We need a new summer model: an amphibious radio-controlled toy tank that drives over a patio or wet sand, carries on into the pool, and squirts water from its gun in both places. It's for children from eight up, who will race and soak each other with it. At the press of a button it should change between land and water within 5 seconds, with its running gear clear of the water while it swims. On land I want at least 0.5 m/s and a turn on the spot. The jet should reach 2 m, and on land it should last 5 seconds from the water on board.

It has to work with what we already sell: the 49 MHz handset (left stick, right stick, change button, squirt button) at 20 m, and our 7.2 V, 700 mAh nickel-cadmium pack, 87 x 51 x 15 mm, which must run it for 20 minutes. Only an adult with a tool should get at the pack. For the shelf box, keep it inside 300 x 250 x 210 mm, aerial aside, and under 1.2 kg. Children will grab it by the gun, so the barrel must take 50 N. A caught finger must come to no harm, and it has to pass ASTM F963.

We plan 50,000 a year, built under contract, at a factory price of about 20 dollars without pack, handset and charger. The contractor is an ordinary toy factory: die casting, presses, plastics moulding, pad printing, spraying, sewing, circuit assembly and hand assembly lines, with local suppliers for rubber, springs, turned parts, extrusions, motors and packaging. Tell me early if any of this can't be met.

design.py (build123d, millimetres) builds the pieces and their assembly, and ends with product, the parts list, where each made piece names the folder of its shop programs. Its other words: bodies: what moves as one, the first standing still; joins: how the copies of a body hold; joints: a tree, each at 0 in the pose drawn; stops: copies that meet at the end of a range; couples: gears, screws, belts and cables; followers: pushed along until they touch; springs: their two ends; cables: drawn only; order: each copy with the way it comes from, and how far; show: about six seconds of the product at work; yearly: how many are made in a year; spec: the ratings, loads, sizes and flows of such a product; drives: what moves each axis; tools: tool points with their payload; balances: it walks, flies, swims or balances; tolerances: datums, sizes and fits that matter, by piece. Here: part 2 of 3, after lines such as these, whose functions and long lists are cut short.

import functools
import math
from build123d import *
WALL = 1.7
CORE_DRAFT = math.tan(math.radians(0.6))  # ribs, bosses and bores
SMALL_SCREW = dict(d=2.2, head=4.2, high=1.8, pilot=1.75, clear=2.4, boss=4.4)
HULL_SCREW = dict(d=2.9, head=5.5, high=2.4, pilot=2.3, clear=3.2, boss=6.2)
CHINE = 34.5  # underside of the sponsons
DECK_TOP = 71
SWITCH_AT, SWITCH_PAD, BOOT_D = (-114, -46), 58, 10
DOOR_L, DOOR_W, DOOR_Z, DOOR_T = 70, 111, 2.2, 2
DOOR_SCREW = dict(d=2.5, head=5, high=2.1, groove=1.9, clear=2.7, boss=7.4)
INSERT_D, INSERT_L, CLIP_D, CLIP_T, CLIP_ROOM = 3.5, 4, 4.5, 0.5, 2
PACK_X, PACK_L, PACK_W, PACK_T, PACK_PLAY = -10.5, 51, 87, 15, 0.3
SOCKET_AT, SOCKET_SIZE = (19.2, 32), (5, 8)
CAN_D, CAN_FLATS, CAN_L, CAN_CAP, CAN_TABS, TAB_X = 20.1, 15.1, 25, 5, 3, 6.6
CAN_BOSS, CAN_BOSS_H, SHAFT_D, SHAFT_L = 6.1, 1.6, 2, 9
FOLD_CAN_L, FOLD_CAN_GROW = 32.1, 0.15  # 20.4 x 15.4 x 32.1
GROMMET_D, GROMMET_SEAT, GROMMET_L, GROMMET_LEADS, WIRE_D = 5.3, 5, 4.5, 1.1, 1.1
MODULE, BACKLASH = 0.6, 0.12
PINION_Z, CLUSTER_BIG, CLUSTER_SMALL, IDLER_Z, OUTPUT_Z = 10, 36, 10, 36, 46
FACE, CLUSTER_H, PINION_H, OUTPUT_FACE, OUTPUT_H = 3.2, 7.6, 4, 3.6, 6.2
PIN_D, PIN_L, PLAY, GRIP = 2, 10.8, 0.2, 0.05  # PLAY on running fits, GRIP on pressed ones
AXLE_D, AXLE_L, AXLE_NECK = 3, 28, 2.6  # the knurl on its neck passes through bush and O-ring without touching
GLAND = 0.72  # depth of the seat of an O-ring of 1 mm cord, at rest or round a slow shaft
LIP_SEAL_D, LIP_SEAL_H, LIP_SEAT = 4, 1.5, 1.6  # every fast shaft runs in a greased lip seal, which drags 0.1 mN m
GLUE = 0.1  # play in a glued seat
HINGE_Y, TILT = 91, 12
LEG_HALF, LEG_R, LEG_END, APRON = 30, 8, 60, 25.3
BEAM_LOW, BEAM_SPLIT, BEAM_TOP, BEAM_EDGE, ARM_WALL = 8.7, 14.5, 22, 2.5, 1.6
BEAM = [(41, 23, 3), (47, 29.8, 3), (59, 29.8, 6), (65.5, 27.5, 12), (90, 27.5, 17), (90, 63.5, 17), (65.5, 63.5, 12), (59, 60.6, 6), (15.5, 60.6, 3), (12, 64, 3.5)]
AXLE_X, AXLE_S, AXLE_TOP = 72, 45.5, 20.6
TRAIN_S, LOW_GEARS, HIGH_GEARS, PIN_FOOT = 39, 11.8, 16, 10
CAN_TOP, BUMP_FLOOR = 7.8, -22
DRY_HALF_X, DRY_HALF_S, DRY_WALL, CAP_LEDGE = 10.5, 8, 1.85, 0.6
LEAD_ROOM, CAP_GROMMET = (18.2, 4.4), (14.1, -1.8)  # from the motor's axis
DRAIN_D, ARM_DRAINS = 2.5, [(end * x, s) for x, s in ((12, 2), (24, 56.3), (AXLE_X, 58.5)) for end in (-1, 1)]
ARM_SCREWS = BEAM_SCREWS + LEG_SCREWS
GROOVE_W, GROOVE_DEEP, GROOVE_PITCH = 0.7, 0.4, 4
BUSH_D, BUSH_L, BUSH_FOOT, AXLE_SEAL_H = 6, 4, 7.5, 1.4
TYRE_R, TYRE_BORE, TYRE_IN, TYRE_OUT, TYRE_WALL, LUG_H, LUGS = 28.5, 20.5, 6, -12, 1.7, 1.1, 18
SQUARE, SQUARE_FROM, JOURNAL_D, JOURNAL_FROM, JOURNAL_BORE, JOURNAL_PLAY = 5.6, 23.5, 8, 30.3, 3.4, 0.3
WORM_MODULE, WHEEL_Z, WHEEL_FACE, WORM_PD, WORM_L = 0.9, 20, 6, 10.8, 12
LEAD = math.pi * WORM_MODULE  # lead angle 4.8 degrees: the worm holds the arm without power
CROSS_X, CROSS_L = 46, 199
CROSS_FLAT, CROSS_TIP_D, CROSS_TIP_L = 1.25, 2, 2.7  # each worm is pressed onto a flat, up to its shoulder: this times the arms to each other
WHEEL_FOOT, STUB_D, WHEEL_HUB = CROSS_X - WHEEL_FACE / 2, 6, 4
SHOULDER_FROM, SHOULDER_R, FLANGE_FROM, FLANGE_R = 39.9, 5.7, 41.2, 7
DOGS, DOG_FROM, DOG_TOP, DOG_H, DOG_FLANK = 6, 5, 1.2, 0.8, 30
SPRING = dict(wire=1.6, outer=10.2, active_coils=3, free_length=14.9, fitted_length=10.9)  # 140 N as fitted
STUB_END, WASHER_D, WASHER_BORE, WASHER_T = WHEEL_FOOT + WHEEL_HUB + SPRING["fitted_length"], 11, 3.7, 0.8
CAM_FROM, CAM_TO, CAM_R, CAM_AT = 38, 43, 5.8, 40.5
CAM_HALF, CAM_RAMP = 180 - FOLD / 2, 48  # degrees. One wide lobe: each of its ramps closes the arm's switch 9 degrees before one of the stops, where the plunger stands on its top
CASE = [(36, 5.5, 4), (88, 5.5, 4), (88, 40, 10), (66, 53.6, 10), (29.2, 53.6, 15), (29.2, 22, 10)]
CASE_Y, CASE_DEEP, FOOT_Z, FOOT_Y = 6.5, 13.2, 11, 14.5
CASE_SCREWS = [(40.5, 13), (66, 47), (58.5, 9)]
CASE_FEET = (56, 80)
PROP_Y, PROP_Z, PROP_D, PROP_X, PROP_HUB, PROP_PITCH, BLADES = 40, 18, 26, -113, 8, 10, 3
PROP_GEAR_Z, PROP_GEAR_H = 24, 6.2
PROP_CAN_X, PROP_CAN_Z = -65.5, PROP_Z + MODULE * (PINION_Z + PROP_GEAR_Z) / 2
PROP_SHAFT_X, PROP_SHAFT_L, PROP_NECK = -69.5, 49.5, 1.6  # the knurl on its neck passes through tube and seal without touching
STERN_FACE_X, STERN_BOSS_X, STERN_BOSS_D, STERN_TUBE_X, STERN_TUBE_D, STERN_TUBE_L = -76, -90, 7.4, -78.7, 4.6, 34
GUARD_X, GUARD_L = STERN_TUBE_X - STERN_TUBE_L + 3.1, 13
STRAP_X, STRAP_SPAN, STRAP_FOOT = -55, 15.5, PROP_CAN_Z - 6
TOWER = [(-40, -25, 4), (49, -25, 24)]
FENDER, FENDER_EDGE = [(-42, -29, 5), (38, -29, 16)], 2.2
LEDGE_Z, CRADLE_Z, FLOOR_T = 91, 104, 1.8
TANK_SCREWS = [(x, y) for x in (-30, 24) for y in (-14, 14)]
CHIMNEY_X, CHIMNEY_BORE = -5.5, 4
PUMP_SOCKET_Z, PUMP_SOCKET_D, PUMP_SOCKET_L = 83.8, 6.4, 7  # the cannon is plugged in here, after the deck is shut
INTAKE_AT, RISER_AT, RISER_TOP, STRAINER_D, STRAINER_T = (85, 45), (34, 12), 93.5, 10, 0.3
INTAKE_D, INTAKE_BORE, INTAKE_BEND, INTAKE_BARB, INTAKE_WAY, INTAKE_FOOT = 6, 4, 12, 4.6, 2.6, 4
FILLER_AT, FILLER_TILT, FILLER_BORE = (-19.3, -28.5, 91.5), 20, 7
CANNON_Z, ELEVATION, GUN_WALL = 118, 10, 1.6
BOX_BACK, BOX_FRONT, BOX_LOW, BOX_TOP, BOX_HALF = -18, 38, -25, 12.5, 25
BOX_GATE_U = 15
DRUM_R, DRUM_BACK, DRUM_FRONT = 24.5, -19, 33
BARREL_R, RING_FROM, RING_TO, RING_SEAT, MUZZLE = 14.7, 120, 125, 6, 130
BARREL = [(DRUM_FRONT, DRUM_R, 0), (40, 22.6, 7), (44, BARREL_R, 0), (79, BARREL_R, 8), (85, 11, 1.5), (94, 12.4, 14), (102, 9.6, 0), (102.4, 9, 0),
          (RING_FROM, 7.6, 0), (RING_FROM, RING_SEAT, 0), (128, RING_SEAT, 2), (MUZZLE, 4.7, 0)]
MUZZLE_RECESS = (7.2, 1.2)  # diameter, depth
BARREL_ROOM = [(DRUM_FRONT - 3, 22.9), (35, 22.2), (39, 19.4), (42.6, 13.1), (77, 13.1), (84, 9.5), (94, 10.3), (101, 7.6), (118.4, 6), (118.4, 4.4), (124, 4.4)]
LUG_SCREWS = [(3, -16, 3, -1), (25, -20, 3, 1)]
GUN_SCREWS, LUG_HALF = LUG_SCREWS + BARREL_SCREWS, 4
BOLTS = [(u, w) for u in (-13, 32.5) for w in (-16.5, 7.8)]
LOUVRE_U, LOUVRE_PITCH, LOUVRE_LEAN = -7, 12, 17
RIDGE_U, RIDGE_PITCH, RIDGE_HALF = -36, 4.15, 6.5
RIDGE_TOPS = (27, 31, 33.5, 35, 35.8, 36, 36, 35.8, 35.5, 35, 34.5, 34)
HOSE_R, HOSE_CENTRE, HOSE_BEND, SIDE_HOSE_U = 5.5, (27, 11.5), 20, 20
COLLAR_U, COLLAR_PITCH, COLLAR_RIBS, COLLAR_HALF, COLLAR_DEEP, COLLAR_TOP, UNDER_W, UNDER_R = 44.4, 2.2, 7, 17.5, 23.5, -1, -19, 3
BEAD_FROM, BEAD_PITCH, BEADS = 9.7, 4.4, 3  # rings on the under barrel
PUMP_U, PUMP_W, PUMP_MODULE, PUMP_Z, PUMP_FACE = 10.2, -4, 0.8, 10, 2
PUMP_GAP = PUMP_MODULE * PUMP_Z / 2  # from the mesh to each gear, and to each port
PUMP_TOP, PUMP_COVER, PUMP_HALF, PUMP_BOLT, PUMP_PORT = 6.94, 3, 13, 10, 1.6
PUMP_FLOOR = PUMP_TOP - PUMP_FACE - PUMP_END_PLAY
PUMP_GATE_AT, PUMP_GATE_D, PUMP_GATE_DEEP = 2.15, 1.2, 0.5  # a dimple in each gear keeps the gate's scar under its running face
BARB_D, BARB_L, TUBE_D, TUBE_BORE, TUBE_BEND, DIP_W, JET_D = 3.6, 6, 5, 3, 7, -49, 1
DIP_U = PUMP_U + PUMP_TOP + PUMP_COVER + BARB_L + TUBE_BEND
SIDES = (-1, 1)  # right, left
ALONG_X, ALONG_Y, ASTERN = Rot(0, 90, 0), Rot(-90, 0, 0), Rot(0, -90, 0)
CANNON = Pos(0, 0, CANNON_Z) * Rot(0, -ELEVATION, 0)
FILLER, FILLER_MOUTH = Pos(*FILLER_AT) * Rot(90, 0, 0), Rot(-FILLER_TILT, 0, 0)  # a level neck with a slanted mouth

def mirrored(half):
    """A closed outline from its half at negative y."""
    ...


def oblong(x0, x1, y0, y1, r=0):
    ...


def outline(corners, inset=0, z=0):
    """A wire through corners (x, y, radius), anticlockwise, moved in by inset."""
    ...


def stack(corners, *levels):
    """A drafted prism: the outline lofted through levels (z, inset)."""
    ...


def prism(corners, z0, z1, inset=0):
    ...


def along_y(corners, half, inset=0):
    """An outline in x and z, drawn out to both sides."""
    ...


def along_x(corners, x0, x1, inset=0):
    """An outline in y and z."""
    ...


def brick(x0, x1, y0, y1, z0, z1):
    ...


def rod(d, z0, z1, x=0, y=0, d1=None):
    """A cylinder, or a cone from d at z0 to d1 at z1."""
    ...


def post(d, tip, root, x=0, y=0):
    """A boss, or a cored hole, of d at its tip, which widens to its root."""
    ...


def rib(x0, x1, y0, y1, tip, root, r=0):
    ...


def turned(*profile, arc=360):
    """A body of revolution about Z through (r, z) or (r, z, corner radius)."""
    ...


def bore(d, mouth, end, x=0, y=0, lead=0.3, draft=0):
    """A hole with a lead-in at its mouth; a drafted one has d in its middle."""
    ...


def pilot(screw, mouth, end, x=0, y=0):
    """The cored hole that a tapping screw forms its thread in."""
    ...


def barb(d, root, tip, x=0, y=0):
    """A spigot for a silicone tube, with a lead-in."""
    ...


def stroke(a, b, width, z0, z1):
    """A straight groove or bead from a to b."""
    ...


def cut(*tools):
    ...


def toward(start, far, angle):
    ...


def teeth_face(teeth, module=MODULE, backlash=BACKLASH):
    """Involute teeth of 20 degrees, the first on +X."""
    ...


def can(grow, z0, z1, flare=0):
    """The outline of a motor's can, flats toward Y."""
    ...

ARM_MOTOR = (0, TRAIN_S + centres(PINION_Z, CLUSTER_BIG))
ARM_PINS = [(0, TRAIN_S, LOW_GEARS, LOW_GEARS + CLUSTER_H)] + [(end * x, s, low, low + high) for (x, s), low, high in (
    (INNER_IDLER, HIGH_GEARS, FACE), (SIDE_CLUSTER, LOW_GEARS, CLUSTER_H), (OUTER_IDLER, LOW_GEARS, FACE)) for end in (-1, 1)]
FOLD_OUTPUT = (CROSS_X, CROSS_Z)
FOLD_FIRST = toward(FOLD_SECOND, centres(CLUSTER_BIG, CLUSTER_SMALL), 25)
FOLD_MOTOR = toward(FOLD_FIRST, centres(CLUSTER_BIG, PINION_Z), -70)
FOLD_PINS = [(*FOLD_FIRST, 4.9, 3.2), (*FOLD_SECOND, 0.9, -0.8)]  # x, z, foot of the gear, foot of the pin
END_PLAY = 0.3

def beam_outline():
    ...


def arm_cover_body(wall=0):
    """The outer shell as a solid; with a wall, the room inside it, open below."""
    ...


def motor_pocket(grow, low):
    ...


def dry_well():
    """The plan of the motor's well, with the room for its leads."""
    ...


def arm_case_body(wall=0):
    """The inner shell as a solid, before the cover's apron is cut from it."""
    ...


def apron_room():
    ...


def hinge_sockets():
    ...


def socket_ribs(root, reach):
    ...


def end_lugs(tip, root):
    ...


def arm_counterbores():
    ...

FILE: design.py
def make_arm_cover():
    pin_top = PIN_FOOT + PIN_L
    with BuildPart() as fittings:
        add([post(6.8, seat - 2.5, BEAM_TOP, x, s) for x, s, seat in ARM_SCREWS])
        add([post(4, high + END_PLAY, BEAM_TOP, x, s) for x, s, low, high in ARM_PINS])
        add([post(6, LOW_GEARS + OUTPUT_H + END_PLAY, BEAM_TOP, end * AXLE_X, AXLE_S) for end in (-1, 1)])
        add(socket_ribs(LEG_R, 6.5))
        add([rib(end * (LEG_HALF - 6), end * (LEG_HALF + 10), APRON - 1.5, APRON, BEAM_SPLIT, BEAM_TOP) for end in (-1, 1)])  # the beam's wall is thicker where it leaves the leg
        add(arm_cover_body(ARM_WALL / 2), mode=Mode.INTERSECT)
    with BuildPart() as cover:
        add(arm_cover_body())
        add(end_lugs(BEAM_TOP - 1, BEAM_SPLIT))
        cut(arm_cover_body(ARM_WALL))
        add(fittings.part)
        cut(*hinge_sockets(), *arm_counterbores())
        for x, s, seat in ARM_SCREWS:
            cut(rod(SMALL_SCREW["clear"], seat - 2, seat, x, s), rod(SMALL_SCREW["boss"] + PLAY, seat - 3, seat - 1.5, x, s))
        cut(*[bore(PIN_D + 0.05, high + END_PLAY, pin_top + 0.3, x, s) for x, s, low, high in ARM_PINS])
        cut(*[bore(AXLE_D + PLAY, LOW_GEARS + OUTPUT_H + END_PLAY, AXLE_TOP + 0.3, end * AXLE_X, AXLE_S) for end in (-1, 1)])
        front = BEAM[0][1]
        for end in (-1, 1):  # three grooves a side run over the beam and down the leg, where they fan out
            for k, (top_end, bend, tip) in enumerate(((52, -0.5, (7, 4)), (49, 5, (11, 9)), (46, 15, (15, 19)))):
                x = end * GROOVE_PITCH * (k + 0.5)
                cut(stroke((x, front + 3.5), (x, top_end), GROOVE_W, BEAM_TOP - GROOVE_DEEP, BEAM_TOP + 1),
                    stroke((x, top_end), (x + end * 3, top_end + 3), GROOVE_W, BEAM_TOP - GROOVE_DEEP, BEAM_TOP + 1),
                    along_x([(bend, LEG_R - GROOVE_DEEP, 0), (front + 0.2, LEG_R - GROOVE_DEEP, 0), (front + 0.8, BEAM_TOP, 0), (bend, BEAM_TOP, 0)], x - GROOVE_W / 2, x + GROOVE_W / 2),
                    stroke((x, bend), (end * (tip[0] + 2), tip[1]), GROOVE_W, LEG_R - GROOVE_DEEP, LEG_R + 1))
    return cover.part


def make_arm_case():
    can_foot, seal_foot = CAN_TOP - CAN_L, BUSH_FOOT - AXLE_SEAL_H
    motor_s = ARM_MOTOR[1]
    with BuildPart() as fittings:
        add([post(SMALL_SCREW["boss"], seat - 1.5, -LEG_R, x, s) for x, s, seat in ARM_SCREWS])
        add([post(4, low - END_PLAY, -LEG_R, x, s) for x, s, low, high in ARM_PINS])
        add([post(9, BUSH_FOOT + BUSH_L, BEAM_LOW, end * AXLE_X, AXLE_S) for end in (-1, 1)])
        add(stack(dry_well(), (-LEG_R, -DRY_WALL - 0.2), (CAN_TOP + ARM_WALL, -DRY_WALL)) - motor_pocket(0.5, BUMP_FLOOR))
        add([rib(-0.8, 0.8, motor_s + way * 4, motor_s + way * 9, can_foot, BUMP_FLOOR) for way in (-1, 1)])  # the motor stands on these
        add(socket_ribs(-LEG_R, 4.3))
        add(arm_case_body(ARM_WALL / 2) + prism(beam_outline(), BEAM_SPLIT, 20, 0.8) + brick(-25, 25, 4, 10, 0, 5), mode=Mode.INTERSECT)
    with BuildPart() as case:
        add(arm_case_body())
        add(end_lugs(BEAM_LOW + 1.5, BEAM_SPLIT))
        add([post(8.6, seal_foot - 1.4, BEAM_LOW + 0.5, end * AXLE_X, AXLE_S) for end in (-1, 1)])
        cut(arm_case_body(ARM_WALL))
        cut(apron_room())
        add(fittings.part)
        cut(stack(dry_well(), (ARM_WALL - LEG_R, 0.1), (CAN_TOP, -0.05)), prism(dry_well(), CAN_TOP, LOW_GEARS, -CAP_LEDGE))
        cut(*hinge_sockets(), *[rod(DRAIN_D, -LEG_R, LOW_GEARS, *at) for at in ARM_DRAINS])
        cut(*[pilot(SMALL_SCREW, seat - 1.5, seat - (8 if seat > LEG_R else 10.3), x, s) for x, s, seat in ARM_SCREWS])
        cut(*[bore(PIN_D + 0.05, low - END_PLAY, PIN_FOOT, x, s) for x, s, low, high in ARM_PINS])
        for end in (-1, 1):
            with Locations((end * AXLE_X, AXLE_S)):
                cut(bore(BUSH_D - GRIP, BUSH_FOOT + BUSH_L, BUSH_FOOT), rod(AXLE_D + 2 * GLAND, seal_foot, BUSH_FOOT), rod(AXLE_D + 0.7, 0, seal_foot))  # its O-ring keeps sand from the bush
    return case.part


def make_motor_cap():
    top, boss_top = CAN_TOP + ARM_WALL, CAN_TOP + CAN_BOSS_H
    with BuildPart() as cap:
        add(prism(dry_well(), CAN_TOP, top, GLUE / 2 - CAP_LEDGE))
        with Locations(ARM_MOTOR):
            add([post(9, boss_top + LIP_SEAT, top), post(GROMMET_SEAT + 2.4, top - GROMMET_L, CAN_TOP, *CAP_GROMMET)])
            cut(bore(CAN_BOSS + 0.1, CAN_TOP, boss_top), rod(LIP_SEAL_D, boss_top, boss_top + LIP_SEAT))
            cut(bore(GROMMET_SEAT, top, top - GROMMET_L, *CAP_GROMMET, draft=CORE_DRAFT))
    return cap.part


def make_pinion():
    with BuildPart() as gear:
        extrude(teeth_face(PINION_Z), PINION_H)
        cut(bore(SHAFT_D - GRIP, 0, PINION_H, lead=0.2))
    return gear.part


def dish(teeth, hub, face):
    """The relief that leaves a wheel a rim, a web and a hub."""
    rim = MODULE * teeth / 2 - 2.4
    return turned((hub / 2, 0), (rim, 0), (rim - 0.2, face - 1.8), (hub / 2 + 0.2, face - 1.8))


def make_cluster_gear():
    with BuildPart() as gear:
        extrude(teeth_face(CLUSTER_BIG), FACE)
        extrude(teeth_face(CLUSTER_SMALL), CLUSTER_H)
        cut(dish(CLUSTER_BIG, 5.4, FACE), bore(PIN_D + PLAY, 0, CLUSTER_H))
    return gear.part


def make_idler():
    with BuildPart() as gear:
        extrude(teeth_face(IDLER_Z), FACE)
        cut(dish(IDLER_Z, 5.4, FACE), bore(PIN_D + PLAY, 0, FACE))
    return gear.part


def make_output_gear():
    with BuildPart() as gear:
        extrude(teeth_face(OUTPUT_Z), OUTPUT_FACE)
        add(rod(6.6, OUTPUT_FACE, OUTPUT_H))
        cut(dish(OUTPUT_Z, 6.6, OUTPUT_FACE), bore(AXLE_D - GRIP, 0, OUTPUT_H))
    return gear.part


GEAR_PIN = [(0, 0), (PIN_D / 2 - 0.2, 0), (PIN_D / 2, 0.2), (PIN_D / 2, PIN_L - 0.2), (PIN_D / 2 - 0.2, PIN_L), (0, PIN_L)]


def make_gear_pin():
    with BuildPart() as pin:
        add(turned(*GEAR_PIN))
    return pin.part


def necked(d, length, neck_d, neck, lead):
    """The profile of a pin that is stepped down at its foot."""
    return [(0, 0), (neck_d / 2 - lead, 0), (neck_d / 2, lead), (neck_d / 2, neck), (d / 2, neck + 0.5), (d / 2, length - lead), (d / 2 - lead, length), (0, length)]


HUB_TOP = 4.2
AXLE = necked(AXLE_D, AXLE_L, AXLE_NECK, HUB_TOP - 0.2 - AXLE_TOP + AXLE_L, 0.3)


def make_axle():  # knurled under the gear and the wheel
    with BuildPart() as axle:
        add(turned(*AXLE))
    return axle.part


RIM_SEAT, RIM_BAND = TYRE_BORE + 0.45, TYRE_BORE + 1.1  # the tyre's beads are stretched onto the seats


def make_rim():
    inner, outer, mid = TYRE_IN - 0.4, TYRE_OUT + 0.2, (TYRE_IN + TYRE_OUT) / 2
    seat, band, web = RIM_SEAT, RIM_BAND, TYRE_OUT + 3
    bead_in, bead_out = TYRE_IN - TYRE_WALL - 0.7, TYRE_OUT + TYRE_WALL + 0.7
    with BuildPart() as rim:
        add(turned((seat - 1.5, outer), (seat, outer), (seat, bead_out), (band - 0.1, bead_out), (band, mid), (band - 0.1, bead_in), (seat, bead_in), (seat, inner),
                   (seat - 1.4, inner), (seat - 1.7, web + 1.6), (3.4, web + 1.6), (3.2, HUB_TOP), (0, HUB_TOP), (0, outer + 1.2), (3.4, outer + 1.2), (3.6, web), (seat - 1.7, web)))
        with PolarLocations(0, 6):  # spokes on the outer face
            add(rib(3, seat - 1, -0.7, 0.7, outer + 1.4, web + 0.1))
        with PolarLocations(12.5, 6, 30):  # drain holes
            Cylinder(3, 30, mode=Mode.SUBTRACT)
        cut(bore(AXLE_NECK - 0.04, HUB_TOP, AXLE_TOP - AXLE_L))
    return rim.part


def tyre_ring(inset, bore_r):
    return turned((bore_r, TYRE_OUT + inset), (TYRE_R - inset, TYRE_OUT + inset, 5.5 - inset), (TYRE_R - inset, TYRE_IN - inset, 5.5 - inset), (bore_r, TYRE_IN - inset))


def make_tyre():
    mid, wall = (TYRE_IN + TYRE_OUT) / 2, TYRE_WALL + 0.6
    with BuildPart() as tyre:
        add(tyre_ring(0, TYRE_BORE))
        with BuildPart(mode=Mode.SUBTRACT):  # cross grooves from each shoulder, staggered
            for start, z0, z1 in ((0, mid, TYRE_IN + 1), (180 / LUGS, TYRE_OUT - 1, mid)):
                with PolarLocations(0, LUGS, start):
                    add(brick(TYRE_BORE + 3.6, TYRE_R + 1, -1.3, 1.3, z0, z1))
            cut(tyre_ring(LUG_H, TYRE_BORE - 1))
        for z in (TYRE_IN, TYRE_OUT):  # a ring on each side wall
            cut(turned((TYRE_BORE + 1.4, z - 0.5), (TYRE_BORE + 2.2, z - 0.5), (TYRE_BORE + 2.2, z + 0.5), (TYRE_BORE + 1.4, z + 0.5)))
        cut(tyre_ring(wall, TYRE_BORE - 1))
    return tyre.part


# ======== Fold drive

def journal(end):
    """The square that the arm's shells clamp, and the journal that runs between hull and deck."""
    with BuildPart() as stub:
        add(stack(oblong(-SQUARE / 2, SQUARE / 2, -SQUARE / 2, SQUARE / 2, 0.5), (SQUARE_FROM, 0.03), (JOURNAL_FROM, -0.04)))
        add(rod(JOURNAL_D - 0.06, JOURNAL_FROM, end, d1=JOURNAL_D + 0.18))
    return stub.part


def dogs(deeper=0):
    """The clutch's dogs, near the rim of the flange; deeper, the grooves that take them."""
    run = 1 / math.tan(math.radians(DOG_FLANK))
    foot, top = DOG_TOP / 2 + (DOG_H + 0.3) * run, DOG_TOP / 2 - deeper * run
    section = [(-foot, WHEEL_FOOT - 0.3, 0), (foot, WHEEL_FOOT - 0.3, 0), (top, WHEEL_FOOT + DOG_H + deeper, 0), (-top, WHEEL_FOOT + DOG_H + deeper, 0)]
    room = turned((DOG_FROM - deeper - 0.1, WHEEL_FOOT - 1), (FLANGE_R + deeper - 0.05, WHEEL_FOOT - 1), (FLANGE_R + deeper - 0.15, WHEEL_FOOT + 2), (DOG_FROM - deeper, WHEEL_FOOT + 2))
    return [Rot(0, 0, 360 * k / DOGS) * (along_x(section, 0, 8) & room) for k in range(DOGS)]


def make_hinge_shaft():
    with BuildPart() as shaft:
        add(journal(SHOULDER_FROM))
        add([post(2 * SHOULDER_R, SHOULDER_FROM, FLANGE_FROM), post(2 * FLANGE_R - 0.05, FLANGE_FROM, WHEEL_FOOT - 0.1)])
        add(dogs())
        add(rod(STUB_D, WHEEL_FOOT - 0.1, STUB_END, d1=STUB_D - 0.26))
        cut(pilot(HULL_SCREW, STUB_END, STUB_END - 9.6), post(2.6, STUB_END - 11, SQUARE_FROM))
    return shaft.part


def make_worm_wheel():
    hub, top = WHEEL_FOOT + WHEEL_HUB, WHEEL_FOOT + WHEEL_FACE
    with BuildPart() as wheel:
        extrude(Pos(0, 0, WHEEL_FOOT) * teeth_face(WHEEL_Z, WORM_MODULE, 0.25), WHEEL_FACE)
        cut(*dogs(0.15))
        cut(post(SPRING["outer"] + 0.8, hub, top), bore(STUB_D + PLAY, WHEEL_FOOT, hub, draft=CORE_DRAFT))
    return wheel.part


def make_clutch_spring():
    with BuildPart() as spring:
        with BuildSketch():
            Circle(SPRING["outer"] / 2)
            Circle(SPRING["outer"] / 2 - SPRING["wire"], mode=Mode.SUBTRACT)
        extrude(amount=SPRING["fitted_length"])
    return spring.part


def make_hinge_sleeve():
    with BuildPart() as sleeve:
        add(journal(CAM_TO))
        with BuildSketch(Plane.XY.offset(CAM_TO)):  # the cam that works the limit switch
            with Locations(Rot(0, 0, 45)):
                with BuildLine(mode=Mode.PRIVATE) as lobe:
                    CenterArc((0, 0), CAM_R, -CAM_HALF, 2 * CAM_HALF)
                    Polyline(*[toward((0, 0), r, angle) for r, angle in ((CAM_R, CAM_HALF), (3.9, CAM_HALF + CAM_RAMP), (0, 0), (3.9, -CAM_HALF - CAM_RAMP), (CAM_R, -CAM_HALF))])
                add(Face(lobe.wire()))
        extrude(amount=CAM_TO - CAM_FROM, dir=(0, 0, -1))
        cut(post(JOURNAL_BORE, SQUARE_FROM, CAM_TO), bore(GROMMET_SEAT, CAM_TO, CAM_TO - GROMMET_L, draft=CORE_DRAFT))  # the motor's leads pass through it
    return sleeve.part


def worm_groove():
    """Root radius, tip radius, and the width of the groove at its root."""
    return WORM_PD / 2 - 1.25 * WORM_MODULE, WORM_PD / 2 + WORM_MODULE, LEAD / 2 + 0.05 - 2.5 * WORM_MODULE * math.tan(math.radians(20))


def worm(left):
    root, tip, floor = worm_groove()
    mouth = floor / 2 + (tip + 0.2 - root) * math.tan(math.radians(20))
    section = Plane.XZ.location * Face(outline([(root, -floor / 2, 0), (tip + 0.2, -mouth, 0), (tip + 0.2, mouth, 0), (root, floor / 2, 0)]))
    turn = Solid.sweep(section, Edge.make_helix(LEAD, LEAD, root, lefthand=left), is_frenet=True)
    with BuildPart() as screw:
        add(Rot(0, 0, 45) * rod(2 * tip, -WORM_L / 2, WORM_L / 2))
        for k in range(-4, 4):
            cut(Pos(0, 0, k * LEAD) * turn)
        cut(rod(AXLE_D - 0.02, -WORM_L / 2, WORM_L / 2) & brick(-2, CROSS_FLAT, -2, 2, -WORM_L, WORM_L))  # the flat faces the middle of the groove
    return screw.part


def make_right_worm():
    return worm(False)


def make_left_worm():
    return worm(True)


_tip = [(CROSS_TIP_D / 2 - 0.2, 0), (CROSS_TIP_D / 2, 0.2), (CROSS_TIP_D / 2, CROSS_TIP_L), (AXLE_D / 2, CROSS_TIP_L + 1)]
CROSS_SHAFT = [(0, 0), *_tip, *[(r, CROSS_L - z) for r, z in _tip[::-1]], (0, CROSS_L)]
CROSS_SHOULDER = CROSS_L / 2 - HINGE_Y + WORM_L / 2


def make_cross_shaft():  # knurled under the gear
    with BuildPart() as shaft:
        add(turned(*CROSS_SHAFT))
        cut(brick(CROSS_FLAT, 2, -2, 2, 0, CROSS_SHOULDER), brick(CROSS_FLAT, 2, -2, 2, CROSS_L - CROSS_SHOULDER, CROSS_L))
    return shaft.part


def make_fold_case():
    with BuildPart() as case:
        add(stack(CASE, (-ARM_WALL, 0.3), (CASE_DEEP, 0)))
        cut(stack(CASE, (0, ARM_WALL + 0.3), (CASE_DEEP, ARM_WALL)))
        add([post(SMALL_SCREW["boss"], CASE_DEEP, 0, *at) for at in CASE_SCREWS])
        x, z = CASE_SCREWS[-1]
        add(rib(x - 2.1, x + 2.1, CASE[0][1] + 1, z, CASE_DEEP, 0))  # ties this boss to the wall
        add([post(4.2, gear - END_PLAY, 0, x, z) for x, z, gear, pin in FOLD_PINS])
        add(rod(6.6, 0, 0.6, *FOLD_OUTPUT))
        for x in CASE_FEET:  # slotted feet
            add(stack([(x - 5, FOOT_Z, 0), (x + 5, FOOT_Z, 0), (x + 5, FOOT_Z + 2, 0), (x - 5, FOOT_Z + 2, 0)], (-ARM_WALL, -0.05), (CASE_Y - FOOT_Y - 3, 0.05)))
            cut(brick(x - SMALL_SCREW["clear"] / 2, x + SMALL_SCREW["clear"] / 2, FOOT_Z - 1, FOOT_Z + 3, CASE_Y - FOOT_Y + 1.2, -15))
        cut(*[pilot(SMALL_SCREW, CASE_DEEP, 2, *at) for at in CASE_SCREWS])
        cut(*[bore(PIN_D + 0.05, gear - END_PLAY, pin, x, z) for x, z, gear, pin in FOLD_PINS])
        cut(rod(AXLE_D + PLAY, -3, 2, *FOLD_OUTPUT))
    return case.part


def make_fold_lid():
    top = CASE_DEEP + ARM_WALL
    with BuildPart() as lid:
        add(prism(CASE, CASE_DEEP, top))
        add(prism(CASE, CASE_DEEP - 1, CASE_DEEP, ARM_WALL + 0.15) - prism(CASE, 0, top, ARM_WALL + 1.15) - [rod(7, 0, top, *at) for at in CASE_SCREWS]
            - [rod(2 * 12, 0, top, *FOLD_FIRST)])  # spigot
        with Locations(FOLD_MOTOR):
            add(can(FOLD_CAN_GROW + 1.4, top + 14, top, 0.2))
            cut(can(FOLD_CAN_GROW + 0.02, top, top + 14, 0.16), rod(CAN_BOSS + 0.1, CASE_DEEP - 2, top))
        for x, z, gear, pin in FOLD_PINS:
            add(post(4.2, gear + CLUSTER_H + END_PLAY, CASE_DEEP, x, z))
            cut(bore(PIN_D + 0.05, gear + CLUSTER_H + END_PLAY, pin + PIN_L + 0.25, x, z))
        add(post(6, 0.9 + OUTPUT_H + END_PLAY, CASE_DEEP, *FOLD_OUTPUT))
        cut(bore(AXLE_D + PLAY, 0.9 + OUTPUT_H + END_PLAY, top, *FOLD_OUTPUT))
        cut(*[rod(SMALL_SCREW["clear"], CASE_DEEP, top, *at) for at in CASE_SCREWS])
    return lid.part


# ======== Propeller drives

PROP_SHAFT = necked(SHAFT_D, PROP_SHAFT_L, PROP_NECK, PROP_GEAR_H, 0.2)


def make_prop_shaft():  # knurled under the gear and the propeller
    with BuildPart() as shaft:
        add(turned(*PROP_SHAFT))
    return shaft.part


def make_stern_tube():  # packed with grease
    with BuildPart() as tube:
        with BuildSketch():
            Circle(STERN_TUBE_D / 2)
            Circle(SHAFT_D / 2 + 0.1, mode=Mode.SUBTRACT)
        extrude(amount=STERN_TUBE_L)
    return tube.part


def make_prop_gear():
    with BuildPart() as gear:
        extrude(teeth_face(PROP_GEAR_Z), FACE)
        add(rod(4.6, FACE, PROP_GEAR_H))
        cut(dish(PROP_GEAR_Z, 4.6, FACE), bore(PROP_NECK - GRIP, PROP_GEAR_H, 0, lead=0.2))
    return gear.part


def blade_sheet(hand, low, high, wide=6):
    """A twisted sheet of constant pitch, between the heights low and high above its middle surface."""
    sections = []
    for r in (1.5, 5, 9, PROP_D / 2 + 1):
        rise = hand * min(PROP_PITCH / (2 * math.pi * r), 0.95) * wide
        sections.append(Wire.make_polygon([(r, y * wide, PROP_HUB / 2 + y * rise + z) for y, z in ((-1, low), (1, low), (1, high), (-1, high))]))
    return Solid.make_loft(sections)


BLADE = [(1.8, -1.6, 0), (9.5, -6, 4), (PROP_D / 2 - 0.3, -2.6, 3), (PROP_D / 2 - 0.3, 2.6, 3), (9.5, 6, 4), (1.8, 1.6, 0)]


def propeller(hand):
    with BuildPart() as screw:
        add(turned((0, 0), (2.8, 0), (2.9, PROP_HUB / 2), (2.8, PROP_HUB, 1.5), (0, PROP_HUB)))
        with PolarLocations(0, BLADES):
            add(blade_sheet(hand, -0.7, 0.7) & prism(BLADE, -5, 15))
        cut(bore(SHAFT_D - GRIP, 0, PROP_X - PROP_SHAFT_X + PROP_SHAFT_L))
    return screw.part


def make_right_propeller():
    return propeller(1)


def make_left_propeller():
    return propeller(-1)


def make_guard():
    r = PROP_D / 2 + 1
    with BuildPart() as guard:
        add(turned((r, 0), (r + 1.7, 0), (r + 1.5, GUARD_L, 0.5), (r + 0.2, GUARD_L, 0.5)))
        add(rod(STERN_TUBE_D + 3, 0, 3))  # it holds the end of the stern tube
        add(rib(r + 0.8, CHINE - PROP_Z - 0.12, -2.5, 2.5, 8, 0))  # glued under the stern
        with PolarLocations(0, 3):
            add(brick(2.5, r + 0.8, -0.8, 0.8, 0, 3))
        cut(bore(STERN_TUBE_D + GLUE, 0, 3))
    return guard.part


def make_motor_strap():
    top, half = PROP_CAN_Z + CAN_FLATS / 2 - STRAP_FOOT, CAN_D / 2 + 0.2
    hat = [(STRAP_SPAN + 3, 0, 0), (STRAP_SPAN + 3, WALL, 0), (half + 2, WALL, 0.5), (half + 1.6, top + WALL, 4), (-half - 1.6, top + WALL, 4), (-half - 2, WALL, 0.5),
           (-STRAP_SPAN - 3, WALL, 0), (-STRAP_SPAN - 3, 0, 0), (-half - 0.4, 0, 1), (-half, top, 2.4), (half, top, 2.4), (half + 0.4, 0, 1)]
    with BuildPart() as strap:
        add(along_x(hat, -5, 5))
        add(stack(oblong(-4, 4, -30, 30), (0, 0), (top + WALL, 0.3)), mode=Mode.INTERSECT)
        cut(*[rod(SMALL_SCREW["clear"], 0, WALL, 0, y) for y in (-STRAP_SPAN, STRAP_SPAN)])
    return strap.part


# ======== Pedestal and cannon

def on_cannon(u, w):
    spot = (CANNON * Pos(u, 0, w)).position
    return spot.X, spot.Z


@functools.cache
def pedestal_body(wall=0):
    foot = DECK_TOP - wall
    cradle_u = BOX_BACK - 0.2
    side = [(-50, 60, 0), (60, 60, 0), (*on_cannon(56, BOX_LOW), 0), (*on_cannon(cradle_u, BOX_LOW), 0), (on_cannon(cradle_u, -11)[0], CRADLE_Z, 0),
            (-32, CRADLE_Z, 4), (-33.5, LEDGE_Z, 0), (-50, LEDGE_Z, 0)]
    shoulder = [(-55, 60, 0), (50, 60, 0), (44, 74, 0), (8, LEDGE_Z - 1.5, 30), (-55, LEDGE_Z - 1.5, 0)]
    with BuildPart() as body:
        fender = (stack(mirrored(FENDER), (foot, wall), (LEDGE_Z, wall + 2.4)) & along_y(shoulder, 40, wall)).solid()
        add(fender.fillet(FENDER_EDGE - wall, [edge for edge in fender.edges() if edge.bounding_box().min.Z > foot + 1 and abs((edge % 0.5).Z) < 0.8
                                               and sum(face.normal_at().Z > 0.5 for face in fender.faces() if edge in face.edges()) == 1]))
        for side_y in SIDES:  # the arms' motor housings swing through these notches
            cut(stack(oblong(-12.6, 12.6, *sorted((side_y * 23, side_y * 40))), (60, -wall), (LEDGE_Z + 2, -wall - 1)))
        add(stack(mirrored(TOWER), (foot, wall - 1.2), (CRADLE_Z + 1, wall + 0.5)) & along_y(side, 40, wall))
        cut(CANNON * Pos(DRUM_BACK, 0, 0) * ALONG_X * Solid.make_sphere(DRUM_R + 0.3 + wall))
    return body.part


def tank_lug(u, w, thick, head):
    x, z = on_cannon(u, w)
    foot = on_cannon(u, BOX_LOW)[1] - 1.3
    return Pos(x, head * thick / 2) * stack(oblong(-LUG_HALF, LUG_HALF, -thick / 2, thick / 2), (foot, -0.05), (z + 3.4, 0.09))


def make_pedestal():
    with BuildPart() as pedestal:
        add(pedestal_body())
        add(FILLER * (post(FILLER_BORE + 3.4, 2.5, -7) - FILLER_MOUTH * rod(20, 0, 10)))
        add([stack(oblong(44, 58, -10, 10, 2), (DECK_TOP, 0), (DECK_TOP + FLOOR_T, 0.4)), stack(oblong(45, 55.5, -7, 7, 1.5), (DECK_TOP + FLOOR_T, 0), (DECK_TOP + FLOOR_T + 1, 0.4))])  # step at its foot
        cut(pedestal_body(WALL))
        add(rod(CHIMNEY_BORE + 3.4, DECK_TOP + FLOOR_T, 95, CHIMNEY_X, 0, PUMP_SOCKET_D + 4.6) & pedestal_body(WALL / 2))  # dry way for the pump's leads
        for u, w, thick, head in LUG_SCREWS:  # the cannon's screws pass through these lugs, and a rib under each carries it
            x, z = on_cannon(u, w)
            top = on_cannon(u, BOX_LOW)[1]
            add([tank_lug(u, w, thick, head), rib(x - 0.65, x + 0.65, -30, 30, top - 8, top) & pedestal_body(WALL / 2)])
            cut(CANNON * Pos(u, 0, w) * ALONG_Y * rod(SMALL_SCREW["clear"], -4, 4))
        cut(post(CHIMNEY_BORE, DECK_TOP, 96, CHIMNEY_X), post(PUMP_SOCKET_D + GLUE / 2, PUMP_SOCKET_Z, 96, CHIMNEY_X))
        cut(FILLER * bore(FILLER_BORE, 2.5, -8.5, draft=CORE_DRAFT))
        cut(CANNON * stack(oblong(BOX_GATE_U - 4, BOX_GATE_U + 4, -2, 2), (BOX_LOW - 0.5, 0), (BOX_LOW + 1, -0.5)))  # clears the scar of the cannon's gate
        x, z = on_cannon(DIP_U, BOX_LOW - WALL / 2)
        cut(rod(TUBE_D - 0.4, z - 3, z + 3, x, 0), rod(TUBE_D - 0.4, z + 0.4, z + 2, x, 0, TUBE_D + 2.4))  # it seals on the dip tube
    return pedestal.part


def make_tank_floor():
    with BuildPart() as floor:
        add(pedestal_body(WALL + GLUE) & brick(-60, 60, -40, 40, DECK_TOP, DECK_TOP + FLOOR_T))
        add([post(SMALL_SCREW["boss"] + 0.4, DECK_TOP + 10.2, DECK_TOP + 1, *at) for at in TANK_SCREWS])
        add([rod(8.4, DECK_TOP + 1, DECK_TOP + 2.4, *at) for at in TANK_SCREWS])
        with Locations(RISER_AT):  # the riser, with an O-ring round the spigot that passes the deck
            add([rod(10.4, DECK_TOP + 1, DECK_TOP + 2.4), post(INTAKE_WAY + 3.4, RISER_TOP, DECK_TOP + 1)])
            cut(rod(8.1, DECK_TOP, DECK_TOP + GLAND))
            add(barb(INTAKE_BARB, DECK_TOP + GLAND, DECK_TOP - WALL - BARB_L - 1))
            cut(post(INTAKE_WAY, DECK_TOP + 1.2, DECK_TOP - 10), post(INTAKE_WAY + 0.4, DECK_TOP + 1.2, RISER_TOP))
        cut(*[rod(6.1, DECK_TOP, DECK_TOP + GLAND, *at) for at in TANK_SCREWS])  # an O-ring round each screw
        cut(*[pilot(SMALL_SCREW, DECK_TOP + GLAND, DECK_TOP + 8.7, *at) for at in TANK_SCREWS], rod(GROMMET_SEAT, DECK_TOP, DECK_TOP + 3, CHIMNEY_X))
    return floor.part


def make_filler_plug():
    r = FILLER_BORE / 2 + 0.15
    with BuildPart() as plug:  # it shuts the tank tight, so that the pump can draw
        add(turned((0, -5.5), (r - 0.5, -5.5), (r - 0.03, -4.7), (r + 0.05, 2), (0, 2)) - FILLER_MOUTH * rod(20, 0, 10))
        add(FILLER_MOUTH * turned((0, 0), (7.8, 0, 1.1), (7.8, 2.6, 1.2), (5.6, 2.6), (5, 2), (0, 2)))
        cut(post(3.8, -0.6, -5.5))
    return plug.part


def gun_box(wall=0):
    """The right half of the breech box."""
    corners = [(BOX_BACK, BOX_LOW, 3), (BOX_FRONT, BOX_LOW, 2.5), (BOX_FRONT, BOX_TOP, 2.5), (BOX_BACK, BOX_TOP, 3)]
    box = stack(corners, (0, wall), (BOX_HALF - wall, wall + CORE_DRAFT * (BOX_HALF - wall)))
    return Plane.XZ.location * (box if wall else box.fillet(0.9, box.edges().group_by(Axis.Z)[-1]))


def about_barrel(profile):
    """The right half of a body of revolution about the barrel, through (u, radius, corner radius)."""
    corners = [(0, profile[0][0]), *[(p[1], p[0], *p[2:]) for p in profile], (0, profile[-1][0])]
    return ALONG_X * Rot(0, 0, 180) * turned(*corners, arc=180)


def drum(wall=0, front=DRUM_FRONT):
    r = DRUM_R - wall
    with BuildPart() as body:
        with BuildSketch(Plane.XZ):
            with BuildLine():
                CenterArc((DRUM_BACK, 0), r, 90, 90)
                Polyline((DRUM_BACK, r), (front, r), (front, 0), (DRUM_BACK - r, 0))
            make_face()
        revolve(axis=Axis.X, revolution_arc=180)
    return body.part


def gun_room(grow=0):
    return gun_box(GUN_WALL - grow) + about_barrel([(u, r + grow) for u, r in BARREL_ROOM[:-1]] + [(BARREL_ROOM[-1][0] + grow, BARREL_ROOM[-1][1] + grow)])


FLOOR_SLOTS = [(-14.5, 9), (19.5, DIP_U)]  # the pedestal's lugs stand up through these

def cannon_half(side):
    """Drawn as the right half; the left one is its mirror, with the screws' other ends."""
    panel, pump_from, pump_to = Plane.XZ.location, PUMP_U + PUMP_TOP - 2.4, PUMP_U + PUMP_TOP + PUMP_COVER
    with BuildPart() as fittings:
        for u, w, thick, head in GUN_SCREWS:
            add(panel * (post(6.8, thick, BOX_HALF, u, w) if side == head else post(SMALL_SCREW["boss"], 0, BOX_HALF, u, w)))
        u, w, thick, head = LUG_SCREWS[1]
        add(panel * rib(u - 1.9, u + 1.9, BOX_LOW, w, thick + 0.2, BOX_HALF))  # ties this boss to the floor
        motor = Pos(PUMP_U, side * PUMP_GAP, PUMP_W) * Plane.YZ.location * can(0, -CAN_L, 0)
        for u in (-8, 7):  # cradle of the pump's motor
            add(panel * rib(u, u + 1.3, PUMP_W - 9.2, PUMP_W + 9.2, 6 if side < 0 else 0.5, BOX_HALF) - motor)
        add([panel * rib(u, u + 1.3, PUMP_W - 5, PUMP_W + 5, PUMP_HALF - 2, BOX_HALF) for u in (pump_from - 1.35, pump_to + 0.05)])  # slot of the pump
        add(panel * rib(pump_from - 1, pump_to + 1, PUMP_W - 0.7, PUMP_W + 0.7, PUMP_HALF, BOX_HALF))
        add(panel * rib(BOX_BACK, PUMP_U - CAN_L - 0.1, PUMP_W + 3.5, PUMP_W + 6.5, 4 - side * PUMP_GAP, BOX_HALF))  # stop behind the motor
        add(about_barrel([(120.4, 5), (121.9, 5)]))
        add(gun_room(GUN_WALL / 2), mode=Mode.INTERSECT)
    with BuildPart() as half:
        add([gun_box(), about_barrel(BARREL)])
        with Locations(panel * Pos(0, 0, BOX_HALF)):
            add(stack([(22.5, 0.5, 2.5), (BOX_FRONT - 1.2, 0.5, 0.5), (BOX_FRONT - 1.2, BOX_TOP - 1.2, 1.5), (20.5, BOX_TOP - 1.2, 0.5)], (-0.1, 0), (0.5, 0.2)))  # corner plate
            louvre = stack(oblong(-2.6, 2.6, -13, 13, 2.5), (-0.1, 0), (1.5, 0.5))
            add([Pos(LOUVRE_U + k * LOUVRE_PITCH, -5) * Rot(0, 0, LOUVRE_LEAN) * louvre.fillet(1.2, louvre.edges().group_by(Axis.Z)[-1]) for k in range(3)])
            for u, w in BOLTS:
                add(Pos(u, w) * turned((0, -0.1), (3.3, -0.1), (3.1, 2.1, 0.9), (0, 2.1)))
                cut(stroke(toward((u, w), 4, 130), toward((u, w), 4, -50), 0.9, 1.3, 3))
            cut(stroke((31, BOX_LOW + 1), (BOX_FRONT - 0.5, BOX_LOW + 9), GROOVE_W, -GROOVE_DEEP, 0.01))  # seams round the two lower bolts
            cut(Pos(*BOLTS[0]) * Rot(0, 0, 205) * turned((4.4, -GROOVE_DEEP), (4.4 + GROOVE_W, -GROOVE_DEEP), (4.4 + GROOVE_W, 0.01), (4.4, 0.01), arc=115))
        cut(gun_room(), drum(GUN_WALL))
        add(fittings.part)
        cut(ALONG_X * rod(TUBE_D + 0.1, 119, MUZZLE + 1), ALONG_X * rod(MUZZLE_RECESS[0], MUZZLE - MUZZLE_RECESS[1], MUZZLE + 1))  # for the nozzle
        cut(rod(TUBE_D + 0.6, BOX_LOW - 1, BOX_LOW + 3, DIP_U), rod(3.1, -BARREL_R - 1, -BARREL_R + 3, COLLAR_U + 5))
        for (start, end), (u, w, thick, head) in zip(FLOOR_SLOTS, LUG_SCREWS):
            cut(brick(start, end, -thick - 0.3 if side == head else -0.5, 1, BOX_LOW - 1, BOX_LOW + 2))
        cut(brick(FLOOR_SLOTS[0][0], -5, -3.4, 1, BOX_LOW - 1, BOX_LOW + 2.5))  # for the pump's plug
        for u, w, thick, head in GUN_SCREWS:
            if side == head:
                cut(panel * post(SMALL_SCREW["head"] + 0.4, thick + 2, BOX_HALF + 3, u, w), panel * rod(SMALL_SCREW["clear"], -1, 6, u, w))
            else:
                cut(panel * pilot(SMALL_SCREW, 0, 7.5, u, w))
        if side > 0:
            mirror(about=Plane.XZ, mode=Mode.REPLACE)
    return half.part


def make_right_cannon_half():
    return cannon_half(-1)


def make_left_cannon_half():
    return cannon_half(1)


RIGHT_SIDE = (-60, 140, -40, 0, -40, 50)


def side_hose(r):
    return Pos(SIDE_HOSE_U, 0, 0) * ALONG_X * Solid.make_torus(DRUM_R - GUN_WALL - 0.3, r) & brick(0, 40, -40, 0, BOX_TOP - 1, 40)


def front_hose(r):
    u, w = HOSE_CENTRE
    return Pos(u, 0, w) * Plane.XZ.location * Solid.revolve(Face(Wire.make_circle(r, Plane.XZ.shift_origin((HOSE_BEND, 0, 0)))), 104, Axis.Z)


def junction(wall=0):
    block = stack([(12.5, 15, 0), (28, 15, 0), (27, 38.5, 3), (13.5, 38.5, 3)], (0, wall), (8 - wall, wall + 0.8))
    return Plane.XZ.location * (block if wall else block.fillet(1.8, block.edges().group_by(Axis.Z)[-1]))


def drum_room(grow=0):
    wall = GUN_WALL - grow
    crest = [(RIDGE_U + (k + 0.9) * RIDGE_PITCH, RIDGE_TOPS[k] - 3.4, 0) for k in (11, 6, 3, 1, 0)]
    ridge = Plane.XZ.location * stack([(RIDGE_U + 3.6, 12, 0), (18, 12, 0), (18, crest[1][1] - 1.4, 0), *crest[1:]], (0, -grow), (RIDGE_HALF - 2.2 + grow, 0.6 - grow))
    landing = Plane.XZ.location * stack([(*HOSE_CENTRE, 0), *[(*toward(HOSE_CENTRE, HOSE_BEND, angle), 0) for angle in (0, 18, 36, 54)]], (0, -grow), (3.1 + grow, 0.3 - grow))
    return drum(wall, DRUM_FRONT + 1) + [ridge, junction(wall), side_hose(HOSE_R - 1 - wall), front_hose(HOSE_R - 0.5 - wall) & brick(*RIGHT_SIDE), landing]


def drum_seats():
    """Where the breech box and the barrel stand into the drum."""
    box = stack([(BOX_BACK, -40, 0), (BOX_FRONT + 4, -40, 0), (BOX_FRONT + 4, BOX_TOP, 0), (BOX_BACK, BOX_TOP, 3)], (0, 0), (30, CORE_DRAFT * 30))
    return [Plane.XZ.location * box, about_barrel(BARREL)]


def ridge():
    """The ribbed hose along the drum's back."""
    arch = lambda top: [(-RIDGE_HALF - 0.3, 10, 0), (RIDGE_HALF + 0.3, 10, 0), (RIDGE_HALF, top, RIDGE_HALF - 0.5), (-RIDGE_HALF, top, RIDGE_HALF - 0.5)]
    sections = []
    for k, top in enumerate(RIDGE_TOPS):
        u = RIDGE_U + k * RIDGE_PITCH
        sections += [outline(arch(min(top, RIDGE_TOPS[k - 1])), 0.8, u), outline(arch(top), 0, u + 1.1), outline(arch(top), 0, u + RIDGE_PITCH - 1.1)]
    ribs = Plane.YZ.location * Solid.make_loft(sections + [outline(arch(top), 0.8, u + RIDGE_PITCH)], ruled=True)
    return ribs & Plane.XZ.location * stack(oblong(RIDGE_U + 0.05, 30, 0, 50), (0, 0), (8, 0.4))


def drum_half(side):
    with BuildPart() as half:
        add(drum())
        for u in (-17, -6, 5):  # seams and clips on the drum
            cut(ALONG_X * turned((DRUM_R - 0.3, u), (DRUM_R + 1, u), (DRUM_R + 1, u + 0.7), (DRUM_R - 0.3, u + 0.7)))
        for u, length, angle in ((-11, 4, 45), (0, 4, 45), (8, 7, 47), (8, 7, 54)):
            add(Rot(angle, 0, 0) * Pos(u, 0, DRUM_R - 0.2) * ALONG_X * rod(1.5, 0, length))
        add(ridge())
        add(junction())
        add(side_hose(HOSE_R) - [brick(0, 40, -40, 0, w, w + 0.8) for w in (15.5, 19, 22, 24.6)])
        add(side_hose(HOSE_R - 0.6))
        for k in range(8):  # the hose that arches down to the barrel
            angle = 6 + 12 * k
            u, w = toward(HOSE_CENTRE, HOSE_BEND, angle)
            add(Pos(u, 0, w) * Rot(0, -angle, 0) * Rot(0, 0, 90) * Solid.make_sphere(HOSE_R))
        add(brick(*RIGHT_SIDE), mode=Mode.INTERSECT)
        cut(drum_room())
        cut(*drum_seats())
        if side > 0:
            mirror(about=Plane.XZ, mode=Mode.REPLACE)
    return half.part


def make_right_drum_half():
    return drum_half(-1)


def make_left_drum_half():
    return drum_half(1)


def collar_body(*levels):
    """Lower halves of ellipses, lofted along the barrel through levels (u, inset)."""
    rings = [Wire([Edge.make_ellipse(COLLAR_DEEP - inset, COLLAR_HALF - inset, Plane((u, 0, COLLAR_TOP), x_dir=(0, 0, 1), z_dir=(1, 0, 0)))]) for u, inset in levels]
    return Solid.make_loft(rings, ruled=True) & brick(0, 100, -30, 30, -40, COLLAR_TOP)


COLLAR_END = COLLAR_U + COLLAR_RIBS * COLLAR_PITCH


def make_feed_collar():
    ribs = [(COLLAR_U + k * COLLAR_PITCH + du, inset) for k in range(COLLAR_RIBS) for du, inset in ((0, 0.7), (0.6, 0), (COLLAR_PITCH - 0.6, 0))]
    with BuildPart() as collar:
        add(collar_body(*ribs, (COLLAR_END, 0.7)))
        add(stack(oblong(COLLAR_U + 0.05, COLLAR_END - 0.05, -30, 30), (-30, 0.35), (0, 0)), mode=Mode.INTERSECT)
        cut(collar_body((COLLAR_U, 2.2), (COLLAR_END, 2.2)) & stack(oblong(COLLAR_U + 1.6, COLLAR_END - 1.6, -30, 30), (-30, 0.3), (0, 0)))
        cut(ALONG_X * rod(2 * BARREL_R + 0.1, 0, 100))
        add(post(2.9, -BARREL_R + 1.5, COLLAR_TOP - COLLAR_DEEP + 1.5, COLLAR_U + 5))
        r = UNDER_R + 0.05
        cut(along_x([(-r, UNDER_W - r, r - 0.1), (r, UNDER_W - r, r - 0.1), (r + 0.15, -10, 0), (-r - 0.15, -10, 0)], COLLAR_END - 3, COLLAR_END + 1))
    return collar.part


def make_under_barrel():
    with BuildPart() as barrel:
        add(turned((2, -3), (UNDER_R, -3), (UNDER_R, 0), (3.5, 0), (3.7, 21.5), (5.3, 24.5), (5.2, 26, 0.6), (3.8, 26.4), (3.5, 32.5, 3), (0, 32.5), (0, 29.5), (1.7, 29.5)))
        add([Pos(0, 0, BEAD_FROM + k * BEAD_PITCH) * turned((3, -0.7), (4.1, -0.7, 0.55), (4.1, 0.7, 0.55), (3, 0.7)) for k in range(BEADS)])
        add(rib(UNDER_W + BARREL_R + 0.28, -3, -0.8, 0.8, 0, 23))  # glued under the barrel
    return barrel.part


def make_muzzle_ring():
    with BuildPart() as ring:
        add(turned((RING_SEAT + 0.16, 0), (7.6, 0), (7.3, RING_TO - RING_FROM, 0.5), (RING_SEAT + 0.11, RING_TO - RING_FROM)))
    return ring.part


NOZZLE_U, NOZZLE_BARB = 122, 7


def make_nozzle():
    with BuildPart() as nozzle:
        add(turned((0.8, -NOZZLE_BARB), (1.65, -NOZZLE_BARB), (BARB_D / 2, 1 - NOZZLE_BARB), (BARB_D / 2 + 0.06, 0), (4.1, 0), (4.1, 1.9), (2.5, 1.9), (2.42, 10, 0.8),
                   (JET_D / 2, 10), (JET_D / 2, 8.5), (0.67, 7)))
    return nozzle.part


# ======== Gear pump. Its own axes: x across the cannon, y up, z along the barrel from the motor's face

PUMP_GEARS = [(-PUMP_GAP, 0), (PUMP_GAP, 0)]
PUMP_PORTS = [(0, -PUMP_GAP), (0, PUMP_GAP)]  # inlet, outlet
PUMP_SCREWS = [(x, y) for x in (-PUMP_BOLT, PUMP_BOLT) for y in (-PUMP_BOLT, PUMP_BOLT)]
PUMP_SEAL_R, PUMP_SEAL_DEEP = 10, 0.78
PUMP_BOSS_END = 1


def pump_chamber(floor, top, wall=0):
    gears = [post(2 * (PUMP_GAP + PUMP_MODULE + 0.1 + wall), floor, top, *at) for at in PUMP_GEARS]
    return gears[0] + [gears[1], *[post(3.4 + 2 * wall, floor, top, *at) for at in PUMP_PORTS]]


def make_pump_body():
    flange = PUMP_TOP - 2.4
    with BuildPart() as body:
        add(prism(oblong(-PUMP_HALF, PUMP_HALF, -PUMP_HALF, PUMP_HALF, 3), flange, PUMP_TOP))
        add(pump_chamber(PUMP_FLOOR - 1.6, flange, 1.5))
        add(rod(9, 0, PUMP_FLOOR - 1.6, *PUMP_GEARS[0]))
        add([post(SMALL_SCREW["boss"], PUMP_BOSS_END, flange, *at) for at in PUMP_SCREWS])
        cut(pump_chamber(PUMP_FLOOR, PUMP_TOP))
        add(rod(PIN_D, PUMP_FLOOR, PUMP_TOP - 0.1, *PUMP_GEARS[1]))  # the idler runs on this
        with Locations(PUMP_GEARS[0]):  # seats of the motor's boss and of the shaft's seal
            cut(bore(CAN_BOSS + 0.1, 0, CAN_BOSS_H), rod(LIP_SEAL_D, CAN_BOSS_H, CAN_BOSS_H + LIP_SEAT), rod(SHAFT_D + PLAY, 2, PUMP_FLOOR))
        cut(*[pilot(SMALL_SCREW, PUMP_TOP, PUMP_BOSS_END, *at) for at in PUMP_SCREWS])
    return body.part


def make_pump_cover():
    with BuildPart() as cover:
        add(prism(oblong(-PUMP_HALF, PUMP_HALF, -PUMP_HALF, PUMP_HALF, 3), 0, PUMP_COVER))
        with Locations(*PUMP_PORTS):
            add(turned((0, PUMP_COVER), (BARB_D / 2 + 0.06, PUMP_COVER), (BARB_D / 2, PUMP_COVER + BARB_L - 1), (1.7, PUMP_COVER + BARB_L), (0, PUMP_COVER + BARB_L)))
            cut(post(PUMP_PORT, 0, PUMP_COVER + BARB_L))
        with Locations(PUMP_GEARS[0]):  # room for the tip of the motor's shaft
            add(rod(4.4, PUMP_COVER, PUMP_COVER + 0.4))
            cut(rod(SHAFT_D + PLAY, 0, SHAFT_L - PUMP_TOP + 0.3))
        cut(turned((PUMP_SEAL_R - 0.6, 0), (PUMP_SEAL_R + 0.8, 0), (PUMP_SEAL_R + 0.8, PUMP_SEAL_DEEP), (PUMP_SEAL_R - 0.6, PUMP_SEAL_DEEP)))
        cut(*[rod(SMALL_SCREW["clear"], 0, PUMP_COVER, *at) for at in PUMP_SCREWS])
    return cover.part


def pump_gear(hole):
    with BuildPart() as gear:
        extrude(teeth_face(PUMP_Z, PUMP_MODULE, 0.16), PUMP_FACE)
        cut(bore(hole, 0, PUMP_FACE, lead=0.2), rod(PUMP_GATE_D, 0, PUMP_GATE_DEEP, PUMP_GATE_AT, d1=PUMP_GATE_D - 0.2))
    return gear.part


def make_pump_gear():
    return pump_gear(SHAFT_D - GRIP)


def make_pump_idler():
    return pump_gear(PIN_D + PLAY)


# ======== Bought parts

def make_motor(length=CAN_L, grow=0):
    with BuildPart() as motor:
        add(can(grow, CAN_CAP - length, 0))
        fillet(motor.faces().sort_by(Axis.Z)[-1].edges(), 0.9)
        add(can(grow - 0.5, -length, CAN_CAP - length))
        add([rod(CAN_BOSS, 0, CAN_BOSS_H), rod(CAN_BOSS, -length, -length - CAN_TABS / 2)])
        add([brick(x - 0.2, x + 0.2, -1, 1, -length, -length - CAN_TABS) for x in (-TAB_X, TAB_X)])
        cut(rod(SHAFT_D + 0.04, -2.6, 3))
    return motor.part


def make_motor_shaft():
    with BuildPart() as shaft:
        add(rod(SHAFT_D, -2.5, SHAFT_L))
        chamfer(shaft.edges().group_by(Axis.Z)[-1], 0.2)
    return shaft.part


def make_screw(size, length):
    d, head, high = size["d"], size["head"], size["high"]
    with BuildPart() as screw:
        add(turned((0, -length), (0.2, -length), (d / 2, 0.8 * d - length), (d / 2, 0), (head / 2, 0), (head / 2, 0.55 * high), (head / 3, high), (0, high)))
        with PolarLocations(0, 2, angular_range=180):
            cut(brick(-d / 2, d / 2, -0.25, 0.25, 0.4 * high, high))
    return screw.part


def make_o_ring(inside, cord=1):
    with BuildPart() as ring:
        Torus((inside + cord) / 2, cord / 2)
    return ring.part


def make_lip_seal():
    shaft, seat, top = SHAFT_D / 2, LIP_SEAL_D / 2, LIP_SEAL_H
    with BuildPart() as seal:  # heel on z = 0; its lips face the water, and are drawn free
        add(turned((shaft + 0.05, 0), (seat - 0.05, 0), (seat, 0.6), (seat + 0.2, top - 0.2), (seat - 0.05, top), (seat - 0.35, 0.65),
                   (shaft + 0.35, 0.65), (shaft + 0.15, top), (shaft - 0.1, top - 0.2), (shaft + 0.05, 0.6)))
    return seal.part


def make_ring(outer, inner, high):
    with BuildPart() as ring:
        add(turned((inner / 2, 0), (outer / 2, 0), (outer / 2, high), (inner / 2, high)))
    return ring.part


def make_door_screw():
    length = DOOR_T + CLIP_ROOM + INSERT_L
    with BuildPart() as screw:
        add([make_screw(DOOR_SCREW, length), rod(DOOR_SCREW["d"], -length, 0)])
        cut(Pos(0, 0, -DOOR_T - CLIP_T - 0.1) * make_ring(DOOR_SCREW["head"], DOOR_SCREW["groove"], CLIP_T + 0.05))
    return screw.part


def make_door_clip():
    with BuildPart() as clip:
        add(make_ring(CLIP_D, DOOR_SCREW["groove"], CLIP_T))
        cut(brick(0, CLIP_D, -0.8, 0.8, 0, CLIP_T))
    return clip.part


def make_door_insert():
    with BuildPart() as insert:
        add(rod(INSERT_D, -INSERT_L, 0))
        cut(rod(DOOR_SCREW["d"], -INSERT_L, 0))
    return insert.part


def make_strainer():
    with BuildPart() as disc:
        add(rod(STRAINER_D, 0, STRAINER_T))
    return disc.part


def make_bush():
    with BuildPart() as bush:
        add(turned((AXLE_D / 2 + 0.03, 0), (BUSH_D / 2 - 0.3, 0), (BUSH_D / 2, 0.3), (BUSH_D / 2, BUSH_L), (AXLE_D / 2 + 0.03, BUSH_L)))
    return bush.part


def make_lamp(d, high):
    with BuildPart() as lamp:
        add(turned((0, 0), (d / 2 + 0.4, 0), (d / 2 + 0.4, 1), (d / 2, 1), (d / 2, high, d / 2 - 0.15), (0, high)))
        add([brick(x - 0.25, x + 0.25, -0.25, 0.25, -4, 0) for x in (-1.25, 1.25)])
    return lamp.part


def make_battery_pack():
    with BuildPart() as pack:
        with BuildSketch(Plane.YZ):
            SlotOverall(PACK_W, PACK_T)
        extrude(amount=PACK_L / 2, both=True)
    return pack.part


def make_battery_socket():
    x, y = SOCKET_SIZE
    with BuildPart() as socket:
        add([brick(GLUE - x / 2, x / 2 - GLUE, GLUE - y / 2, y / 2 - GLUE, -8, 0), brick(-x / 2 - 1, x / 2 + 1, -y / 2 - 1, y / 2 + 1, 0, 1.5)])
        add([rod(1, 1.5, 4, 0, pin) for pin in (-2, 2)])
    return socket.part


def make_pump_socket():
    with BuildPart() as socket:
        add([rod(PUMP_SOCKET_D, 0, PUMP_SOCKET_L), *[rod(1, -2.5, 0, 0, pin * GROMMET_LEADS) for pin in (-1, 1)]])
    return socket.part


def make_power_switch():
    with BuildPart() as switch:
        add([brick(-3.5, 3.5, -6.35, 6.35, -9, 0), rod(6, 0, 7), turned((0, 7), (1.2, 7), (1.5, 12.5, 1.2), (0, 12.5))])
        add([brick(-0.8, 0.8, y - 0.25, y + 0.25, -12, -9) for y in (-2.5, 2.5)])
    return switch.part


def make_switch_boot():
    with BuildPart() as boot:  # its nut is moulded in; the lip under it seals on the deck
        add(turned((3, 0), (BOOT_D / 2, 0), (BOOT_D / 2, 1), (3.4, 1), (3.4, 5), (2.6, 7), (2.3, 11.2, 2), (0, 11.2), (0, 10.3), (1.7, 10.3, 1.2), (1.9, 6.4), (3, 4.6)))
        with BuildSketch(Plane.XY.offset(1)):
            RegularPolygon(BOOT_D / 2, 6)
            Circle(3.3, mode=Mode.SUBTRACT)
        extrude(amount=3.8)
    return boot.part
